## Background
Skincare brands ask us for a refillable pump bottle for 15 ml of serum or light face oil. Each press puts one small dose on a fingertip. The bottle stands on a shelf, travels in handbags and is shipped by air. We plan 2,000,000 a year.

We are a packaging maker with blow moulding, presses, ultrasonic welding, lathes, injection moulding (slides and stripping, but no unscrewing cores), foil printing, wire forming, die cutting, tube bending and automatic assembly. Suppliers deliver anodised pressings, rubber, glass, extrusions, balls and cartons.

## Goals
- Dose of 0.18 to 0.25 ml, as a drop without mist.
- Button travel of 7 mm at most, and 25 N at most when pressed slowly.
- First dose within 8 presses, and no more than 1.5 ml left behind.
- No leak in 24 hours in any position, with the outside pressure 0.25 bar lower than inside.
- Nothing in a handbag may press out a dose. Making it ready for use takes 5 to 20 N.
- Life of 500 presses, over several refills.

## Constraints
- Fits a carton cell of 33 x 33 x 105 mm, ready for sale.
- Empty mass of 50 g at most.
- Holds a 15 ml fill with at least 3 ml of air, dispensing parts in place.
- Neck to DIN 168 GL 18, for the fillers' lines: thread crest 17.7 mm, root 15.5 mm, pitch 3 mm, two turns; bore 10.65 mm (smallest 10.35); height 13.7 mm; bead 20 mm across (largest 20.3).
- Survives 60 N on the button at the end of its travel, and 3 bar in the pump from a quick press.
- Two years at 5 to 40 °C, with contents that carry fragrance oils.
- Cost of 0.90 euro at most, empty and assembled.

**Design reasoning**

## What one press has to do
I aim at 0.21 ml, so a fill, less 1.3 ml left behind, gives about 65 doses. Four load cases follow from the brief:

- a slow press, limited to 25 N;
- 60 N with the button on its stop;
- 3 bar in the chamber, which is 0.3 MPa × 41 mm² = 12 N on the piston;
- the bottle on its side with 0.25 bar pushing outwards.

## Choices that set the layout

| Question | Chosen | Alternative | Why it loses |
|---|---|---|---|
| Bottle | Glass, inner floor 4 mm up | PP | Fragrance oils migrate through it over two years |
| | | Glass, floor 12 mm up for show | 8 mm × 464 mm² adds 9 g: 51 g, with about 1 ml of air |
| Pump bore | 7.3 mm | 5 mm | Even 0.18 ml needs 9.2 mm of travel |
| | | 8.5 mm | With 0.8 mm walls, 0.1 mm a side is left in the smallest neck for returning air |
| Outlet valve | Cone shut by the spring | Second loose ball | Rolls off its seat when lying down, and inside pressure lifts it |
| Return spring | In the liquid, under the plunger | Dry, under the button | Would pull the cone shut through two press fits |
| Guard | Overcap | Twist-lock button | Leaves the spout open to lint and drying |
| Collar | One PP closure | Added aluminium shell | One more part, finish and assembly step against 0.90 euro |

## An outlet that opens first and shuts first
The plunger is a button, a stem and a hollow valve core. The piston floats between the core's cone and the stem's foot with 0.8 mm of play. The finger first moves the plunger 0.8 mm while lip friction holds the piston, so the cone leaves its seat. The stem then drives the piston 5.2 mm, for a total of 6 mm. The lower lip sweeps a mean bore of 7.17 mm: 40.4 mm² × 5.2 mm = 0.21 ml.

On release the cone shuts before the piston rises, and suction lifts a 3 mm ball off the inlet. Pressure from the bottle pushes the cone further into its seat.

The lips must drag more than the sleeve that seals piston to stem. I estimate 2 N against 0.7 N, to be tested.

## One spring for finger and suction
The spring has 0.6 mm wire, 4.5 mm outside diameter and 12 working coils. Its rate is 70,000 × 0.6⁴ / (8 × 3.9³ × 12) = 1.6 N/mm. Fitted at 15.9 mm from 20.2 mm free, it gives 6.9 N at rest and 16.4 N pressed.

At rest, 2 N of lip drag leaves about 5 N. Full vacuum on the piston would take 4.1 N. Pressed, an estimated 3.5 N of drag brings the finger to about 20 N.

## Where 60 N goes
The core's head lands on a floor in the housing, so the force bypasses the soft piston. The smallest section is the core at its two ports: 60 N / 3.25 mm² = 18 MPa. The head bears on the floor at about 10 MPa. The skirt still clears the closure's deck by 0.5 mm.

## Air in, serum not out
Air enters between stem and retainer, then through a 1 mm hole in the cylinder. At rest that hole lies between the piston's lips. It opens to the air once the upper lip has passed it.

## A thread without an unscrewing core
The closure's thread is up to 1.05 mm deep: 2.1 / 16.1 = 13% of its diameter, while PP strips at roughly 5%. We mould a plain bore and chase the thread on a lathe. It overlaps the glass thread by about 0.7 mm a side.

## The cap and the last millilitre
Three pips catch the closure's bead by 0.13 mm a side. They bend the cup locally, where a full ring would have to stretch. The cap's bore limits the spout to 8 mm from the axis.

The dip tube curves towards the edge of the floor, which lies about 0.4 mm lower than the centre. Its end lies aslant, so the base cannot close it.

## Pieces, materials and processes

| Piece | Material | Process | What it asks of the shape |
|---|---|---|---|
| Bottle | Glass | Bought, blown | Round corners, soft seal |
| Ball | Glass | Bought | Stock 3 mm |
| Closure | PP, black | Moulded, thread chased | Ribs along the draw, low bead |
| Actuator | PP, black | Moulded, one slide | Straight spout bore, gate sunk in a notch |
| Overcap | PP, smoke | Moulded, stripped | Low ring, gate in a dimple |
| Housing | PP | Moulded, side slides | Even walls, windows under the hooks |
| Retainer | PP | Moulded | Flat for the gate |
| Stem | PP | Moulded, two core pins | Pins meet at an inner shoulder |
| Valve core | PP | Moulded, side pins | No parting line on the cone |
| Piston | LDPE | Moulded | Gate on the waist, off the lips |
| Spring | Stainless 304 | Coiled | Closed ends, 1.5 mm left before solid |
| Gasket | NBR | Die cut | Plain ring |
| Dip tube | LDPE | Tube, bent and cut | One section |

PP is cheap and snaps well, so nothing is glued; its resistance to fragrance oils is to be tested. Colour is moulded in.

## Order of assembly
1. Slide the piston onto the valve core and press on the stem.
2. Push the ball past its nibs into the housing. Add the spring and the piston group, and snap in the retainer.
3. Snap on the closure, then push the gasket up under the flange.
4. Press on the actuator while the core stands on the housing's floor, then press in the dip tube.
5. Fill the bottle, screw on the pump and snap on the overcap.

## Check against the brief

| Target | Verdict |
|---|---|
| Dose 0.18 to 0.25 ml | Met: 0.21 ml |
| Drop, no mist | To be tested: 210 mm³ / 1.33 mm² in 0.3 s is 0.5 m/s, slow for mist, but a quick press may give a short jet, which would call for a wider spout bore |
| Travel 7 mm | Met: 6 mm |
| Force 25 N | To be tested: about 20 N, with drag estimated |
| First dose in 8 presses | To be tested: dry volume is about 3 doses |
| 1.5 ml left | To be tested: about 1.0 ml in the bottle with the level at the top of the tube's opening, and 0.6 ml in the pump, of which two more presses bring out the 0.21 ml under the piston and the 0.12 ml in the tube: 1.0 + 0.6 − 0.21 − 0.12 = 1.3 ml; the film on the glass comes on top |
| No leak | To be tested, once the upper lip's squeeze is worked out |
| No accidental dose | To be tested: the fitted cap clears the spout by about 1.5 mm, but it must also stay on in a bag |
| Opening 5 to 20 N | To be tested: estimates run from 6 to 16 N |
| 500 presses | To be tested over about 8 fills, reopening thread and gasket |
| Carton cell | Met: 29.5 mm across, 94.1 mm high, in 33 x 33 x 105 mm |
| 50 g | Met: 42 g |
| 3 ml of air | Met: 21.4 − 1.4 (pump) − 15 = 5 ml |
| GL 18 neck | Met: two turns; 20.5 mm bore over a bead of up to 20.3 mm; 9 mm housing in a bore of at least 10.35 mm |
| 60 N | To be tested: 18 MPa at the ports; their notch and off-centre pressing not worked out |
| 3 bar | To be tested: cylinder wall at 0.3 × 3.65 / 0.8 = 1.4 MPa; lips not worked out |
| Two years with the contents | To be tested at 5 and 40 °C, chiefly LDPE and NBR; creep of the cone's seat under 6.9 N not worked out |
| 0.90 euro | Not costed, which must be done before release; served by the one-piece closure, plain PP and bought glass |

Weak spots that stay open:

- **Chased thread.** It costs about 5 cents a piece, or 100,000 euro a year. Unscrewing cores would suit this volume better, but the plant has none, so I keep the chasing unless it buys them.
- **Upper lip.** It crosses the vent hole at every press, and only its own squeeze holds back serum from that hole. If a sum with creep shows too little against 0.25 bar, the lip must be thicker.
- **Press fits.** They need ±0.04 mm, closer than moulding usually holds. At the tight limit I estimate 139 N of pressing force, or 43 MPa at the core's ports, above the 30 to 35 MPa where PP yields: the actuator's grip must get shorter or the core's shank thicker.
- **Piston gate.** A thin rest of the film stays and must fold flat in the bore; if it drags, the waist needs a recess there.
- **Retainer snap.** It strains the housing by an estimated 5.4%, close to PP's limit. Unless a closer sum lowers that, the hooks must be shallower.
- **Cap.** A side push can tilt it by about 1 degree; whether that frees a pip is still to be worked out.

design.py (build123d, millimetres) builds the pieces and their assembly, and ends with product, the parts list, where each made piece names the folder of its shop programs. Its other words: bodies: what moves as one, the first standing still; joins: how the copies of a body hold; joints: a tree, each at 0 in the pose drawn; after: joints that move first; holds_by: the pair that keeps a setting, or hand, or load; flexible: thin and springy; stops: copies that meet at the end of a range; springs: their two ends; order: each copy with the way it comes from, and how far; show: about six seconds of the product at work; comes_out: pulls right out; beside: lies by the product; yearly: how many are made in a year; spec: the ratings, loads, sizes and flows of such a product; turn: leaves its place by turning; lead: screwed in along its way; tolerances: datums, sizes and fits that matter, by piece.

FILE: design.py
"""15 ml glass bottle with a treatment pump and an overcap."""
from math import cos, radians, sin, sqrt, tan

from build123d import *


DRAFT, FINE_DRAFT = (2 * tan(radians(angle)) for angle in (0.8, 0.55))  # change of diameter for each mm along the draw; fine on guides
WALL, ROOT_R = 0.75, 0.25  # mouldings and their inside corners
PRESS, PLAY = 0.1, 0.2  # on the diameter of press fits and of guides
FIT_BAND = 0.04  # either way on each diameter of the plunger's two press fits, so that they always grip and seal
LEAD_IN, LAND, SNAP_PLAY = 0.4, 0.3, 0.2  # of seats and snaps
LOCK_RING = 0.14  # on the diameter of the ring and groove that lock the valve core in the stem
VALVE_LIFT, PISTON_TRAVEL, BALL_LIFT = 0.8, 5.2, 1  # dose 0.21 ml
STROKE = VALVE_LIFT + PISTON_TRAVEL
SKIRT_CLEAR = 0.5  # over the deck when the valve core is on its stop, so that the actuator can be pressed home

# Bottle
BOTTLE_D, BOTTLE_H, HEEL_R, SHOULDER_R = 29.5, 65, 2.5, 8
GLASS_WALL, GLASS_BASE, FOOT_D, PUSH_UP = 2.6, 4, 22.5, 0.8
NECK_D, NECK_H, NECK_BORE = 15.5, 13.7, 10.65  # DIN 168 GL 18
NECK_BEAD_D, NECK_BEAD_Z, NECK_BEAD_H = 20, 52, 2.2
THREAD_D, PITCH, TURNS, CREST, THREAD_Z = 17.7, 3, 2, 0.7, 57.6  # DIN 168 GL 18
FLANK = tan(radians(30))
GASKET_T, GASKET_SQUEEZE, GASKET_HOLE = 1, 0.15, 8.7

# Closure, from the lower edge of its band
CLOSURE_Z, BAND_D, BAND_H, GRIP_Z, SHOULDER_Z = 49.4, 22.1, 6, 6.7, 19.9
GRIP_D, GRIP_TOP_D = 19.8, 19.4
RIBS, RIB_H, RIB_ROOT, RIB_CREST = 72, 0.2, 0.7, 0.35
COLLAR_D, COLLAR_H, COLLAR_BORE = 16.8, 8, 15.35
BEAD_D, BEAD_Z, BEAD_R = 17.2, 2.9, 0.5
BAND_BORE = 20.5  # clears the neck's bead
NUT_D, NUT_MINOR, NUT_TAPER = 18.2, 16.1, 0.3  # DIN 168 GL 18 nut thread: root 18.1 to 18.4, crest 16.1 to 16.4
NUT_ROOT, NUT_TURNS, OVERRUN = 1.2, 4, 0.25  # the groove's width at its root, its turns, and those to spare when tight
DECK_T, DECK_HOLE, DECK_RING_D = 1.1, 12.2, 14.2

# Housing, from the underside of its flange
FLANGE_D, FLANGE_T = 15.8, 1
MOUTH_D, MOUTH_BORE, MOUTH_H, BARB = 12, 10.5, 5, 0.35
CATCH, HOOK_ARC, WINDOW_W = 0.3, 70, 8  # two hooks over the retainer, each above a wider window that frees its ends and takes the mould's slide
BORE, BORE_TAPER, BORE_TOP, CYLINDER_D, VENT_D = 7.3, 0.2, 0.4, 8.7, 1
CHAMBER_D, CHAMBER_L = 6.3, 19.8
FLUTES, FLUTE_W, FLUTE_H, FLUTE_END = 20, 0.5, 0.15, 18.5
SOCKET_D = 5
SOCKET_TOP, SOCKET_L, TUBE_BEAD_Z, HOUSING_L = 22, 7.3, 1.9, 31.5
BALL_D, SEAT_ANGLE, BALL_DEPTH = 3, 30, 22.2
GUIDES, GUIDE_W, GUIDE_D, NIB_D = 4, 0.7, 3.2, 2.8

# Working pieces
RETAINER_T, SLEEVE_H, NOSE_D, NOSE_L = 1, 4, 6.1, 2.3
GATE_FLAT = 0.6  # on the retainer's rim, keeps the gate's vestige off the housing's mouth
PISTON_D, PISTON_HOLE, PISTON_T, CUP_D = 6.95, 3.1, 1.4, 6.35
LIP_H, LIP_T, LIP_PRESS = 1.2, 0.3, 0.15  # the piston's two lips in the bore
GLAND_D, GLAND_L, SEAL_H, SEAL_T, SEAL_PRESS = 3.7, 1.8, 1.6, 0.25, 0.1  # the piston's inner sleeve in the stem's foot
VALVE_D, VALVE_LAND, VALVE_PRESS = 3.8, 0.4, 0.06  # the outlet's conical seat, into which the spring presses the cone
HEAD_D, HEAD_T, HEAD_DROP, SPIGOT_D, SPIGOT_L = 5.9, 1, 0.4, 3, 2.5
SHANK_D, SHANK_BORE, SHANK_GRIP, PORT_D, PORT_Z = 2.8, 1.3, 3, 1, 1.7
STEM_D, STEM_TOP_D, STEM_L, STEM_BORE, STEM_GRIP = 5.1, 4.75, 21.5, 2.3, 3.5
SPRING_D, WIRE, COILS, SPRING_FREE = 4.5, 0.6, 12, 20.2  # 6.9 N at rest, 16.4 N pressed

# Actuator, from the lower edge of its skirt
SKIRT_D, BUTTON_D, BUTTON_H, BUTTON_R, DISH_D, DISH = 15, 14.2, 15, 0.4, 13, 0.4
SPOUT_REACH, SPOUT_W, SPOUT_ROOT_W, SPOUT_H, SPOUT_R = 8, 3, 4.6, 3.5, 1.2
BUTTON_T, RISER_D, SPOUT_Z, SPOUT_BORE = 1.2, 3.4, 13.3, 1.3
NOTCH_W, NOTCH_H = 2.4, 0.6  # sinks the gate's vestige, which stands up to 0.5 proud

# Overcap
CAP_D, CAP_TOP_D, CAP_H, CAP_DOME, CAP_EDGE_R, CAP_CROWN_R = 19.1, 18.1, 24.8, 0.8, 1.3, 30
DIMPLE_D, DIMPLE_H, RING_D, RING_Z = 3, 0.6, 17.45, 2.1
CAP_MOUTH, CAP_BORE = 17.7, COLLAR_D + 0.1  # the bore steadies the cap on the collar's top
PIPS, PIP_D, PIP_ARC = 3, 16.95, 10  # pull off the collar's bead at about 12 N
CAP_AT = (29.3, 0, 0)

# Dip tube
TUBE_D, TUBE_STRAIGHT, TUBE_R, TUBE_ANGLE, TUBE_TAIL = 3.5, 23, 14, 52, 4
TUBE_BORE, TUBE_PRESS = 2, 0.2

# Heights in the product
FLANGE_Z = BOTTLE_H + GASKET_T - GASKET_SQUEEZE
RETAINER_Z = FLANGE_Z + FLANGE_T + SNAP_PLAY  # the spring holds it up against its catch
PISTON_Z = RETAINER_Z - NOSE_L - PISTON_T
STEM_Z = PISTON_Z + PISTON_T + VALVE_LIFT
DECK_Z = CLOSURE_Z + SHOULDER_Z
BARB_Z = DECK_Z + SNAP_PLAY
ACTUATOR_Z = DECK_Z + STROKE + SKIRT_CLEAR
HEAD_Z = PISTON_Z - HEAD_DROP - HEAD_T
CYLINDER_L = FLANGE_Z - HEAD_Z + STROKE  # its floor stops the valve core's head
SPRING_Z = FLANGE_Z - CHAMBER_L
SPRING_L = HEAD_Z - SPRING_Z
NUT_RISE = (NUT_ROOT + (NUT_D - THREAD_D) * FLANK - CREST) / 2 - 0.02  # of the groove over the neck's thread, whose lower flank bears
NUT_END = THREAD_Z + NUT_RISE + (TURNS + OVERRUN) * PITCH - CLOSURE_Z
BALL_Z = FLANGE_Z - BALL_DEPTH
TUBE_Z = FLANGE_Z - HOUSING_L + SOCKET_L
VENT_Z = PISTON_Z + PISTON_T / 2

ON_BASE = (Align.CENTER, Align.CENTER, Align.MIN)


def turned(*corners, arc=360, mode=Mode.ADD):
    """Revolves an outline about Z. A corner is (diameter, z), or (diameter, z, radius) if it is rounded."""
    with BuildSketch(Plane.XZ) as outline:
        Polygon(*[(d / 2, z) for d, z, *_ in corners], align=None)
        for d, z, *radius in corners:
            if radius:
                fillet(outline.vertices().sort_by_distance((d / 2, z))[0], *radius)
    revolve(outline.sketch, Axis.Z, arc, mode=mode)


def lock_ring(d, z):
    """The corners, rising, of a ring on a shank of that diameter, or of its groove in a seat."""
    return [(d, z - LEAD_IN), (d + LOCK_RING, z), (d, z + LEAD_IN)]


def valve_cone(d, press=0):
    """The corner at that diameter on the outlet's seat or cone, from the piston's underside."""
    return d, (VALVE_D + press - d) / 2 / tan(radians(SEAT_ANGLE))


def thread(root_d, crest_d, crest, z, turns):
    """The half turns of a right-hand thread from height z. Its root lies within the neck, or within the bore if it is a nut's groove."""
    root = crest + (crest_d - root_d) * FLANK
    with BuildPart() as ridge:
        with BuildLine():
            path = Helix(PITCH, PITCH / 2, crest_d / 2)
        with BuildSketch(Plane.XZ):
            Polygon((root_d / 2, -root / 2), (crest_d / 2, -crest / 2), (crest_d / 2, crest / 2), (root_d / 2, root / 2), align=None)
        sweep(path=path, is_frenet=True)
    return [Location((0, 0, z + k * PITCH / 2), (0, 0, 90 + 180 * k)) * ridge.part for k in range(2 * turns)]


def make_bottle():
    neck_z = BOTTLE_H - NECK_H
    throat_z = neck_z - 1
    inside_d = BOTTLE_D - 2 * GLASS_WALL
    bead_top = NECK_BEAD_Z + NECK_BEAD_H
    with BuildPart() as bottle:
        # Base, body, shoulder at 45 degrees, bead and neck
        turned((0, PUSH_UP), (FOOT_D - 3, PUSH_UP), (FOOT_D, 0), (BOTTLE_D, 0, HEEL_R),
               (BOTTLE_D, neck_z - (BOTTLE_D - NECK_D) / 2, SHOULDER_R), (NECK_D, neck_z, 0.5),
               (NECK_BEAD_D, NECK_BEAD_Z, 0.5), (NECK_BEAD_D, bead_top, 0.5), (NECK_D, bead_top + 1.3),
               (NECK_D, BOTTLE_H, 0.4), (0, BOTTLE_H))
        turned((0, GLASS_BASE), (inside_d, GLASS_BASE - 0.5, 2),
               (inside_d, throat_z - (inside_d - NECK_BORE) / 2, SHOULDER_R - GLASS_WALL),
               (NECK_BORE, throat_z, 3), (NECK_BORE, BOTTLE_H), (0, BOTTLE_H), mode=Mode.SUBTRACT)
        add(thread(NECK_D - 0.2, THREAD_D, CREST, THREAD_Z, TURNS))
    return bottle.part


def moulded_closure():
    """The closure without its thread."""
    top = SHOULDER_Z + COLLAR_H
    deck = SHOULDER_Z - DECK_T
    flange = FLANGE_Z + FLANGE_T - CLOSURE_Z
    with BuildPart() as closure:
        # Band, grip and collar
        turned((0, 0), (BAND_D, 0), (BAND_D - DRAFT * BAND_H, BAND_H, 0.4), (GRIP_D + 3 * RIB_H, GRIP_Z),
               (GRIP_D, GRIP_Z), (GRIP_TOP_D, SHOULDER_Z, 0.15), (BEAD_D + 0.1, SHOULDER_Z),
               (COLLAR_D + FINE_DRAFT * COLLAR_H, SHOULDER_Z + 0.4), (COLLAR_D, top, 0.25), (0, top))
        # Bead for the overcap
        with Locations((0, 0, SHOULDER_Z + BEAD_Z)):
            Torus(BEAD_D / 2 - BEAD_R, BEAD_R)
        # Well that guides the actuator
        turned((0, SHOULDER_Z), (COLLAR_BORE - FINE_DRAFT * COLLAR_H, SHOULDER_Z, ROOT_R), (COLLAR_BORE, top), (0, top), mode=Mode.SUBTRACT)
        # Room for the neck, and the ring that presses on the housing's flange
        turned((0, 0), (BAND_BORE + DRAFT * BAND_H, 0), (BAND_BORE, BAND_H - 0.6, ROOT_R), (NUT_MINOR + NUT_TAPER, GRIP_Z), (NUT_MINOR, deck, ROOT_R),
               (DECK_RING_D + 0.2, deck, ROOT_R), (DECK_RING_D, flange), (DECK_HOLE + 0.6, flange), (DECK_HOLE, flange + 1),
               (DECK_HOLE, SHOULDER_Z), (0, SHOULDER_Z), mode=Mode.SUBTRACT)
        # Grip ribs, which run out under the shoulder
        with BuildPart(mode=Mode.PRIVATE) as rib:
            for d, z, high, slim in ((GRIP_D, GRIP_Z, RIB_H, 0), (GRIP_TOP_D, SHOULDER_Z - 0.5, RIB_H, 0.04), (GRIP_TOP_D, SHOULDER_Z - 0.2, 0.04, 0.08)):
                root, crest = RIB_ROOT / 2 - slim, RIB_CREST / 2 - slim
                sunk, proud = d / 2 - 0.04, d / 2 + high
                with BuildSketch(Plane.XY.offset(z)):
                    Polygon((sunk, -root), (proud, -crest), (proud, crest), (sunk, root), align=None)
            loft(ruled=True)
        with PolarLocations(0, RIBS):
            add(rib.part)
    return closure.part


def make_closure():
    with BuildPart() as closure:
        add(moulded_closure())
        # Thread, from the room for the bead to a little past the end of the neck's
        with Locations(Rotation(0, 0, 360 * OVERRUN)):
            add(thread(NUT_MINOR - 0.2, NUT_D, NUT_ROOT, NUT_END - NUT_TURNS * PITCH, NUT_TURNS), mode=Mode.SUBTRACT)
    return closure.part


def make_housing():
    barb = BARB_Z - FLANGE_Z
    catch = RETAINER_Z + RETAINER_T - FLANGE_Z
    step = -CYLINDER_L - 1
    taper = DRAFT * (CHAMBER_L + step)
    chamber_bore = CHAMBER_D - 2 * WALL
    grip_d, bead, tube_end = TUBE_D - TUBE_PRESS, TUBE_BEAD_Z - HOUSING_L, SOCKET_L - HOUSING_L
    apex = -BALL_DEPTH - BALL_D / 2 / sin(radians(SEAT_ANGLE))
    seat = [(d, apex + d / 2 / tan(radians(SEAT_ANGLE))) for d in (TUBE_BORE, SOCKET_D - 2 * WALL)]
    nib = BALL_LIFT - BALL_DEPTH + sqrt(BALL_D**2 - NIB_D**2) / 2
    with BuildPart() as housing:
        # Socket, spring chamber, cylinder, flange, and the mouth with its barb for the closure
        turned((0, -HOUSING_L), (SOCKET_D - FINE_DRAFT * (HOUSING_L - SOCKET_TOP), -HOUSING_L), (SOCKET_D, -SOCKET_TOP, 1),
               (CHAMBER_D, -CHAMBER_L, 1), (CHAMBER_D + taper, step - 0.5), (CYLINDER_D, step + 0.6, WALL),
               (CYLINDER_D + DRAFT * CYLINDER_L, 0), (FLANGE_D, 0), (FLANGE_D, FLANGE_T), (MOUTH_D, FLANGE_T, ROOT_R),
               (MOUTH_D, barb), (MOUTH_D + 2 * BARB, barb), (MOUTH_D + 2 * BARB, barb + LAND), (MOUTH_D, MOUTH_H), (0, MOUTH_H))
        # Flutes on the spring chamber
        with Locations((0, 0, -FLUTE_END)), PolarLocations(CHAMBER_D / 2 + FLUTE_H - FLUTE_W / 2, FLUTES):
            Cone(FLUTE_W / 2, (FLUTE_W + taper) / 2, FLUTE_END + step, align=ON_BASE)
        # Socket, with a funnel for the dip tube and a bead that bites it
        turned((0, -HOUSING_L), (TUBE_D + LAND, -HOUSING_L), (grip_d, 2 * LEAD_IN - HOUSING_L), (grip_d, bead - LEAD_IN), (grip_d - PRESS, bead),
               (grip_d, bead + LAND), (grip_d, tube_end), (0, tube_end), mode=Mode.SUBTRACT)
        # Ball seat, spring chamber, the floor that ends the stroke, bore and mouth
        turned((0, tube_end), (TUBE_BORE, tube_end), *seat, (chamber_bore, -CHAMBER_L), (chamber_bore + taper, -CYLINDER_L, 0.1),
               (BORE - BORE_TAPER, -CYLINDER_L, ROOT_R), (BORE, BORE_TOP), (BORE + 0.6, FLANGE_T), (MOUTH_BORE, FLANGE_T),
               (MOUTH_BORE, catch), (MOUTH_BORE + 0.1, MOUTH_H), (0, MOUTH_H), mode=Mode.SUBTRACT)
        # Hooks that hold the retainer, and their windows; the closure's deck keeps them from spreading
        with BuildPart(mode=Mode.PRIVATE) as hook:
            turned((MOUTH_BORE + WALL, catch), (MOUTH_BORE - 2 * CATCH, catch), (MOUTH_BORE - 2 * CATCH, catch + LAND),
                   (MOUTH_BORE + WALL, MOUTH_H), arc=HOOK_ARC)
        with PolarLocations(0, 2, start_angle=-HOOK_ARC / 2):
            add(hook.part)
        with Locations((0, 0, FLANGE_T)):
            Box(FLANGE_D, WINDOW_W, catch - FLANGE_T, align=ON_BASE, mode=Mode.SUBTRACT)
        # Ribs that guide the ball, keep it under their nibs and carry the spring
        with BuildPart(mode=Mode.PRIVATE) as guide:
            foot = -BALL_DEPTH - LEAD_IN
            with BuildSketch(Plane.XZ):
                Polygon((GUIDE_D / 2, foot), (GUIDE_D / 2 + LAND, foot), (chamber_bore / 2 + LAND, -CHAMBER_L),
                        (GUIDE_D / 2, -CHAMBER_L), (NIB_D / 2, nib + LAND), (NIB_D / 2, nib), (GUIDE_D / 2, nib - LEAD_IN), align=None)
            extrude(amount=GUIDE_W / 2, both=True)
        with PolarLocations(0, GUIDES, start_angle=45):
            add(guide.part)
        # Vent, which lies between the piston's lips at rest
        with BuildSketch(Plane.YZ):
            with Locations((0, VENT_Z - FLANGE_Z)):
                Circle(VENT_D / 2)
        extrude(amount=CYLINDER_D, mode=Mode.SUBTRACT)
    return housing.part


def make_retainer():
    guide_d = STEM_D + PLAY  # tapers as the stem does; air for the vent passes here
    sleeve_d = guide_d + 2 * WALL + 0.1
    with BuildPart() as retainer:
        turned((guide_d, -NOSE_L), (NOSE_D, -NOSE_L), (sleeve_d, 0, ROOT_R), (MOUTH_BORE - 2 * CATCH, 0),
               (MOUTH_BORE, RETAINER_T / 2), (MOUTH_BORE, RETAINER_T), (sleeve_d, RETAINER_T, ROOT_R),
               (sleeve_d - DRAFT * SLEEVE_H, SLEEVE_H), (guide_d - FINE_DRAFT * (SLEEVE_H + NOSE_L), SLEEVE_H))
        # Flat for the gate, between the housing's hooks
        with Locations((0, MOUTH_BORE / 2, 0)):
            Box(MOUTH_BORE, 2 * GATE_FLAT, RETAINER_T, align=ON_BASE, mode=Mode.SUBTRACT)
    return retainer.part


def make_piston():
    upper_d, top = BORE + LIP_PRESS, PISTON_T + LIP_H
    lower_d = upper_d - BORE_TAPER / 2
    sleeve_d, seal_d, tip = PISTON_HOLE + 2 * SEAL_T, GLAND_D + SEAL_PRESS, PISTON_T + SEAL_H
    with BuildPart() as piston:
        # Web with the outlet's seat, and two opposed lips
        turned((VALVE_D, 0), (CUP_D, 0, 0.1), (lower_d - 2 * LIP_T, -LIP_H), (lower_d, -LIP_H), (PISTON_D, 0),
               (PISTON_D, PISTON_T), (upper_d, top), (upper_d - 2 * LIP_T, top), (CUP_D, PISTON_T, 0.1), (PISTON_HOLE, PISTON_T),
               valve_cone(VALVE_D - VALVE_LAND))
        # Inner sleeve: it shuts the ports off from the dry side, and its lip stays in the stem's gland through the valve's lift
        turned((PISTON_HOLE, PISTON_T), (sleeve_d, PISTON_T), (sleeve_d, tip - 2 * LAND), (seal_d, tip),
               (seal_d - 2 * SEAL_T, tip), (PISTON_HOLE, tip - 2 * LAND))
    return piston.part


def make_valve_core():
    top, head, floor = PISTON_T + VALVE_LIFT + GLAND_L + SHANK_GRIP, -HEAD_DROP - HEAD_T, PORT_Z - PORT_D
    tip, cone_d = head - SPIGOT_L, VALVE_D + VALVE_PRESS + 2 * HEAD_DROP * tan(radians(SEAT_ANGLE))
    with BuildPart() as core:
        # Spigot for the spring, head, valve cone and hollow shank
        turned((0, tip), (SPIGOT_D - 1, tip), (SPIGOT_D, head), (HEAD_D, head), (HEAD_D, -HEAD_DROP), (cone_d, -HEAD_DROP),
               valve_cone(SHANK_D, VALVE_PRESS), *lock_ring(SHANK_D, top - SHANK_GRIP / 2), (SHANK_D, top - LEAD_IN), (SHANK_D - LAND, top),
               (SHANK_BORE, top), (SHANK_BORE, floor), (0, floor))
        # Outlet ports, between the cone's seat and the piston's inner seal
        with BuildSketch(Plane.YZ):
            with Locations((0, PORT_Z)):
                Circle(PORT_D / 2)
        extrude(amount=SHANK_D, both=True, mode=Mode.SUBTRACT)
    return core.part


def make_stem():
    seat_d, shoulder = SHANK_D - PRESS, GLAND_L + SHANK_GRIP
    with BuildPart() as stem:
        # Tube, whose top is pressed into the actuator
        turned((0, 0), (STEM_D, 0), (STEM_TOP_D, STEM_L - STEM_GRIP), (STEM_TOP_D, STEM_L - LEAD_IN), (STEM_TOP_D - LEAD_IN, STEM_L), (0, STEM_L))
        # Gland for the piston's sleeve, grooved seat and shoulder for the valve core, and the bore
        turned((0, 0), (GLAND_D + LAND, 0), (GLAND_D, LAND), (GLAND_D, GLAND_L), (seat_d + LEAD_IN, GLAND_L), (seat_d, GLAND_L + LEAD_IN),
               *lock_ring(seat_d, shoulder - SHANK_GRIP / 2), (seat_d, shoulder), (SHANK_BORE, shoulder), (SHANK_BORE, shoulder + WALL),
               (STEM_BORE, shoulder + 2 * WALL), (STEM_BORE + DRAFT * (STEM_L - shoulder), STEM_L), (0, STEM_L), mode=Mode.SUBTRACT)
    return stem.part


def make_spring():
    with BuildPart() as spring:
        Cylinder(SPRING_D / 2, SPRING_L, align=ON_BASE)
        Hole(SPRING_D / 2 - WIRE)
    return spring.part


def make_ball():
    with BuildPart() as ball:
        Sphere(BALL_D / 2)
    return ball.part


def make_gasket():
    with BuildPart() as gasket:
        Cylinder(FLANGE_D / 2, GASKET_T, align=ON_BASE)
        Hole(GASKET_HOLE / 2)
    return gasket.part

def make_actuator():
    seat = STEM_Z + STEM_L - ACTUATOR_Z
    mouth = seat - STEM_GRIP
    ceiling = BUTTON_H - BUTTON_T
    socket_d = STEM_TOP_D + 2 * WALL
    belly = SPOUT_Z - SPOUT_BORE / 2 - WALL
    rise = (belly + SPOUT_H - BUTTON_H + DISH + 0.1) / SPOUT_REACH
    dish_r = (DISH_D**2 / 4 + DISH**2) / (2 * DISH)
    with BuildPart() as actuator:
        # Button with a dished top
        turned((0, 0), (SKIRT_D, 0), (SKIRT_D, DECK_Z + COLLAR_H - ACTUATOR_Z), (BUTTON_D, BUTTON_H, BUTTON_R), (0, BUTTON_H))
        with Locations((0, 0, BUTTON_H - DISH + dish_r)):
            Sphere(dish_r, rotation=(90, 0, 0), mode=Mode.SUBTRACT)
        # Spout, which flares into the button and whose back rises out of the dish
        with BuildPart(mode=Mode.PRIVATE) as spout:
            for back, wide in ((0, SPOUT_W), (0.6, SPOUT_W), (1.8, SPOUT_ROOT_W), (SPOUT_REACH, SPOUT_W)):
                high = SPOUT_H - rise * back
                with BuildSketch(Plane.YZ.offset(back - SPOUT_REACH)):
                    with Locations((0, belly + high / 2)):
                        RectangleRounded(wide, high, SPOUT_R)
            loft(ruled=True)
            fillet(spout.faces().sort_by(Axis.X)[0].edges(), 0.3)
        add(spout.part)
        # Hollow skirt round the stem's socket, and the duct to the spout
        turned((0, 0), (SKIRT_D - 2 * WALL, 0), (BUTTON_D - 2 * WALL, ceiling, ROOT_R),
               (socket_d + DRAFT * (ceiling - mouth), ceiling, ROOT_R), (socket_d, mouth), (0, mouth), mode=Mode.SUBTRACT)
        with BuildSketch(Plane.YZ):
            with Locations((0, belly)):
                duct = Rectangle(SPOUT_BORE + 2 * WALL, BUTTON_H - WALL - belly, align=(Align.CENTER, Align.MIN))
            fillet(duct.vertices().group_by(Axis.Y)[0], SPOUT_R)
        extrude(amount=(WALL - BUTTON_D) / 2)
        # Socket, riser and outlet
        turned((0, mouth), (STEM_TOP_D + 0.2, mouth), (STEM_TOP_D - PRESS, mouth + LEAD_IN), (STEM_TOP_D - PRESS, seat),
               (RISER_D, seat), (RISER_D - DRAFT * (ceiling - seat), ceiling), (0, ceiling), mode=Mode.SUBTRACT)
        with BuildSketch(Plane.YZ.offset(-SPOUT_REACH)):
            with Locations((0, SPOUT_Z)):
                Circle(SPOUT_BORE / 2)
        extrude(amount=SPOUT_REACH - RISER_D / 3, mode=Mode.SUBTRACT)
        # Notch for the gate in the skirt's lower edge, which stays inside the collar
        with Locations((-SKIRT_D / 2, 0, 0)):
            Box(4 * WALL, NOTCH_W, NOTCH_H, align=ON_BASE, mode=Mode.SUBTRACT)
    return actuator.part


def make_overcap():
    edge, floor = CAP_H - CAP_DOME, CAP_H - DIMPLE_H
    mid_wall = CAP_D - WALL
    with BuildPart() as overcap:
        # Domed cup
        turned((0, 0), (CAP_D, 0), (CAP_TOP_D, edge, CAP_EDGE_R), (CAP_TOP_D / 2, CAP_H, CAP_CROWN_R), (0, CAP_H))
        # Mouth, wide over the bead, and the bore that fits the collar's top
        turned((0, 0), (CAP_MOUTH, 0), (CAP_MOUTH - DRAFT * BEAD_Z, BEAD_Z + BEAD_R), (CAP_BORE, COLLAR_H - 1),
               (CAP_BORE - FINE_DRAFT * (edge - COLLAR_H), edge - WALL, CAP_EDGE_R - WALL), (CAP_TOP_D / 2, CAP_H - WALL, CAP_CROWN_R),
               (0, CAP_H - WALL), mode=Mode.SUBTRACT)
        # Dimple that sinks the gate
        turned((0, floor - WALL), (DIMPLE_D, floor - WALL, WALL), (DIMPLE_D + 2, floor), (0, floor))
        turned((0, floor), (DIMPLE_D - DIMPLE_H, floor, 0.4), (DIMPLE_D, CAP_H), (0, CAP_H), mode=Mode.SUBTRACT)
        # Low ring, which clears the collar's bead
        turned((mid_wall, RING_Z - 0.6), (RING_D, RING_Z - 0.1), (RING_D, RING_Z + 0.1), (mid_wall, RING_Z + 0.6))
        # Pips on the ring, whose flanks lie under the bead when the rim is on the shoulder
        with BuildPart(mode=Mode.PRIVATE) as pip:
            turned((mid_wall, RING_Z - 1.8), (PIP_D, RING_Z - 0.1), (PIP_D, BEAD_Z - 0.4), (mid_wall, BEAD_Z + 1), arc=PIP_ARC)
        with PolarLocations(0, PIPS, start_angle=90 - PIP_ARC / 2):
            add(pip.part)
    return overcap.part


def make_dip_tube():
    with BuildPart() as tube:
        with BuildLine(Plane.XZ) as path:
            drop = Line((0, 0), (0, -TUBE_STRAIGHT))
            curve = JernArc(drop @ 1, drop % 1, TUBE_R, -TUBE_ANGLE)
            Line(curve @ 1, curve @ 1 + (curve % 1) * TUBE_TAIL)
        with BuildSketch():
            Circle(TUBE_D / 2)
            Circle(TUBE_BORE / 2, mode=Mode.SUBTRACT)
        sweep(path=path.line)
    return tube.part


if __name__ == "__main__":
    assembly = Compound(children=[
        Location((0, 0, 0)) * make_bottle(),  # Bottle-1
        Location((0, 0, CLOSURE_Z)) * make_closure(),  # Closure-1
        Location((0, 0, FLANGE_Z)) * make_housing(),  # Housing-1
        Location((0, 0, FLANGE_Z - GASKET_T)) * make_gasket(),  # Gasket-1
        Location((0, 0, RETAINER_Z)) * make_retainer(),  # Retainer-1
        Location((0, 0, PISTON_Z)) * make_piston(),  # Piston-1
        Location((0, 0, PISTON_Z)) * make_valve_core(),  # Valve core-1
        Location((0, 0, STEM_Z)) * make_stem(),  # Stem-1
        Location((0, 0, SPRING_Z)) * make_spring(),  # Spring-1
        Location((0, 0, BALL_Z)) * make_ball(),  # Ball-1
        Location((0, 0, ACTUATOR_Z)) * make_actuator(),  # Actuator-1
        Location((0, 0, TUBE_Z)) * make_dip_tube(),  # Dip tube-1
        Location(CAP_AT) * make_overcap(),  # Overcap-1
    ])

UP, DOWN = [0, 0, 1], [0, 0, -1]
BEND = radians(TUBE_ANGLE)
INLET = [-TUBE_R * (1 - cos(BEND)) - (TUBE_TAIL - 1) * sin(BEND), 0, TUBE_Z - TUBE_STRAIGHT - TUBE_R * sin(BEND) - (TUBE_TAIL - 1) * cos(BEND)]
OUTLET = [1 - SPOUT_REACH, 0, ACTUATOR_Z + SPOUT_Z - VALVE_LIFT / 2]
SEAT_LANDS = [GLAND_L + SHANK_GRIP * share for share in (0.25, 0.75)]  # below and above the lock ring, from the stem's foot
FITS = {  # diameter and height of each face that is held to FIT_BAND
    "Stem": [*[(SHANK_D - PRESS, z) for z in SEAT_LANDS], (STEM_TOP_D, STEM_L - STEM_GRIP / 2)],
    "Valve core": [(SHANK_D, STEM_Z - PISTON_Z + z) for z in SEAT_LANDS],
    "Actuator": [(STEM_TOP_D - PRESS, STEM_Z + STEM_L - STEM_GRIP / 2 - ACTUATOR_Z)],
}

product = {
    "name": "Glass bottle, 15 ml, with treatment pump",
    "yearly": 2000000,
    "pieces": {
        "Bottle": {"bought": "glass bottle 15 ml, neck DIN 168 GL 18", "material": "glass", "finish": "clear", "grams": 36},
        "Ball": {"bought": "glass valve ball 3 mm", "material": "glass", "finish": "clear", "grams": 0.04},
        "Closure": {"folder": "closure", "material": "PP", "finish": "black plastic"},
        "Actuator": {"folder": "actuator", "material": "PP", "finish": "black plastic"},
        "Overcap": {"folder": "overcap", "material": "PP", "finish": "#6a5e59 translucent plastic"},
        "Housing": {"folder": "housing", "material": "PP", "finish": "#dcdcdc translucent plastic"},
        "Retainer": {"folder": "retainer", "material": "PP", "finish": "white plastic"},
        "Stem": {"folder": "stem", "material": "PP", "finish": "white plastic"},
        "Valve core": {"folder": "valve_core", "material": "PP", "finish": "white plastic"},
        "Piston": {"folder": "piston", "material": "LDPE", "finish": "white plastic", "flexible": True},
        "Spring": {"folder": "spring", "material": "stainless steel 304", "finish": "stainless steel"},
        "Gasket": {"folder": "gasket", "material": "rubber NBR", "finish": "black rubber"},
        "Dip tube": {"folder": "dip_tube", "material": "LDPE", "finish": "white translucent plastic", "flexible": True},
    },
    "bodies": {
        "bottle": ["Bottle-1", "Overcap-1"],
        "pump": ["Closure-1", "Housing-1", "Gasket-1", "Retainer-1", "Dip tube-1", "Spring-1"],
        "piston": ["Piston-1"],
        "plunger": ["Actuator-1", "Stem-1", "Valve core-1"],
        "ball": ["Ball-1"],
    },
    "joins": [
        ["Housing-1", "Closure-1", "snap"],  # the closure turns freely on the housing until it is tight
        ["Retainer-1", "Housing-1", "snap"],
        ["Gasket-1", "Housing-1", "press"],
        ["Dip tube-1", "Housing-1", "press"],
        ["Valve core-1", "Stem-1", "press"],  # locked by a ring in a groove
        ["Stem-1", "Actuator-1", "press"],  # to the socket's shoulder, with the valve core on the housing's floor
    ],
    "joints": [
        {"name": "unscrew", "type": "screw", "on": "bottle", "moves": "pump", "at": [0, 0, BOTTLE_H], "axis": UP, "pitch": PITCH,
         "range": [0, 360 * TURNS], "comes_out": True, "holds_by": ["Gasket-1", "Bottle-1"]},  # the gasket loads the self-locking thread
        {"name": "outlet", "type": "turn-slide", "on": "piston", "moves": "plunger", "at": [0, 0, PISTON_Z], "axis": DOWN,
         "range": {"slide": [0, VALVE_LIFT], "turn": [-180, 180]}},  # it swivels all round to aim the spout
        {"name": "stroke", "type": "slide", "on": "pump", "moves": "piston", "at": [0, 0, PISTON_Z], "axis": DOWN, "range": [0, PISTON_TRAVEL],
         "after": {"outlet.slide": VALVE_LIFT}},
        {"name": "inlet", "type": "slide", "on": "pump", "moves": "ball", "at": [0, 0, BALL_Z], "axis": UP, "range": [0, BALL_LIFT], "holds_by": "load"},
    ],
    "stops": [
        {"joint": "outlet.slide", "at": 0, "between": ["Valve core-1", "Piston-1"]},
        {"joint": "outlet.slide", "at": VALVE_LIFT, "between": ["Stem-1", "Piston-1"]},
        {"joint": "stroke", "at": 0, "between": ["Piston-1", "Retainer-1"]},
        {"joint": "stroke", "at": PISTON_TRAVEL, "between": ["Valve core-1", "Housing-1"]},
        {"joint": "inlet", "at": 0, "between": ["Ball-1", "Housing-1"]},
        {"joint": "inlet", "at": BALL_LIFT, "between": ["Ball-1", "Housing-1"]},
    ],
    "springs": [{"copy": "Spring-1", "from": ["pump", [0, 0, SPRING_Z]], "to": ["plunger", [0, 0, SPRING_Z + SPRING_L]]}],
    "order": [
        {"put": ["Bottle-1"]},
        {"group": "piston group", "steps": [
            {"put": ["Valve core-1"]},
            {"put": ["Piston-1"], "from": UP, "travel": 10},
            {"put": ["Stem-1"], "from": UP, "travel": 10},
        ]},
        {"group": "pump", "steps": [
            {"put": ["Housing-1"]},
            {"put": ["Ball-1"], "from": UP, "travel": 32},  # pushed past the nibs
            {"put": ["Spring-1"], "from": UP, "travel": 28},
            {"put": ["@piston group"], "from": UP, "travel": 15},
            {"put": ["Retainer-1"], "from": UP, "travel": 25},
            {"put": ["Closure-1"], "from": UP, "travel": 40},
            {"put": ["Gasket-1"], "from": DOWN, "travel": 35},
            {"put": ["Actuator-1"], "from": UP, "travel": 15},
            {"put": ["Dip tube-1"], "from": DOWN, "travel": 10},
        ]},
        {"put": ["@pump"], "from": UP, "travel": 65, "lead": PITCH, "at": [0, 0, BOTTLE_H]},  # drops in as its tube flexes, and turns only for the thread
        {"put": ["Overcap-1"], "from": UP, "travel": 10},
    ],
    "show": 2 * [
        {"move": {"outlet.slide": VALVE_LIFT}, "seconds": 0.3},
        {"move": {"stroke": PISTON_TRAVEL}, "seconds": 1.1},
        {"move": {"outlet.slide": 0}, "seconds": 0.2},
        {"move": {"stroke": 0, "inlet": BALL_LIFT}, "seconds": 1},
        {"move": {"inlet": 0}, "seconds": 0.4},
    ],
    "beside": ["Overcap-1"],
    "tolerances": {piece: {"features": [{"at": [d / 2, 0, z], "size": [-FIT_BAND, FIT_BAND]} for d, z in faces]} for piece, faces in FITS.items()},
    "spec": {
        "grams": 42,
        "size": [None, BOTTLE_D, 91],
        "flows": [{"of": "cosmetic serum", "bar": 3, "in": INLET, "out": OUTLET, "bore": 1,
                   "open": {"outlet.slide": VALVE_LIFT, "inlet": BALL_LIFT}, "shut": shut}
                  for shut in ({"outlet.slide": 0, "inlet": BALL_LIFT}, {"outlet.slide": VALVE_LIFT, "inlet": 0})],
        "work": [{"drive": "stroke", "by": "finger", "out": "stroke", "travel": PISTON_TRAVEL, "newtons": 8}],
        "loads": [{"on": "Actuator-1", "newtons": 60, "way": DOWN}, {"in": "Housing-1", "bar": 3}],
    },
}
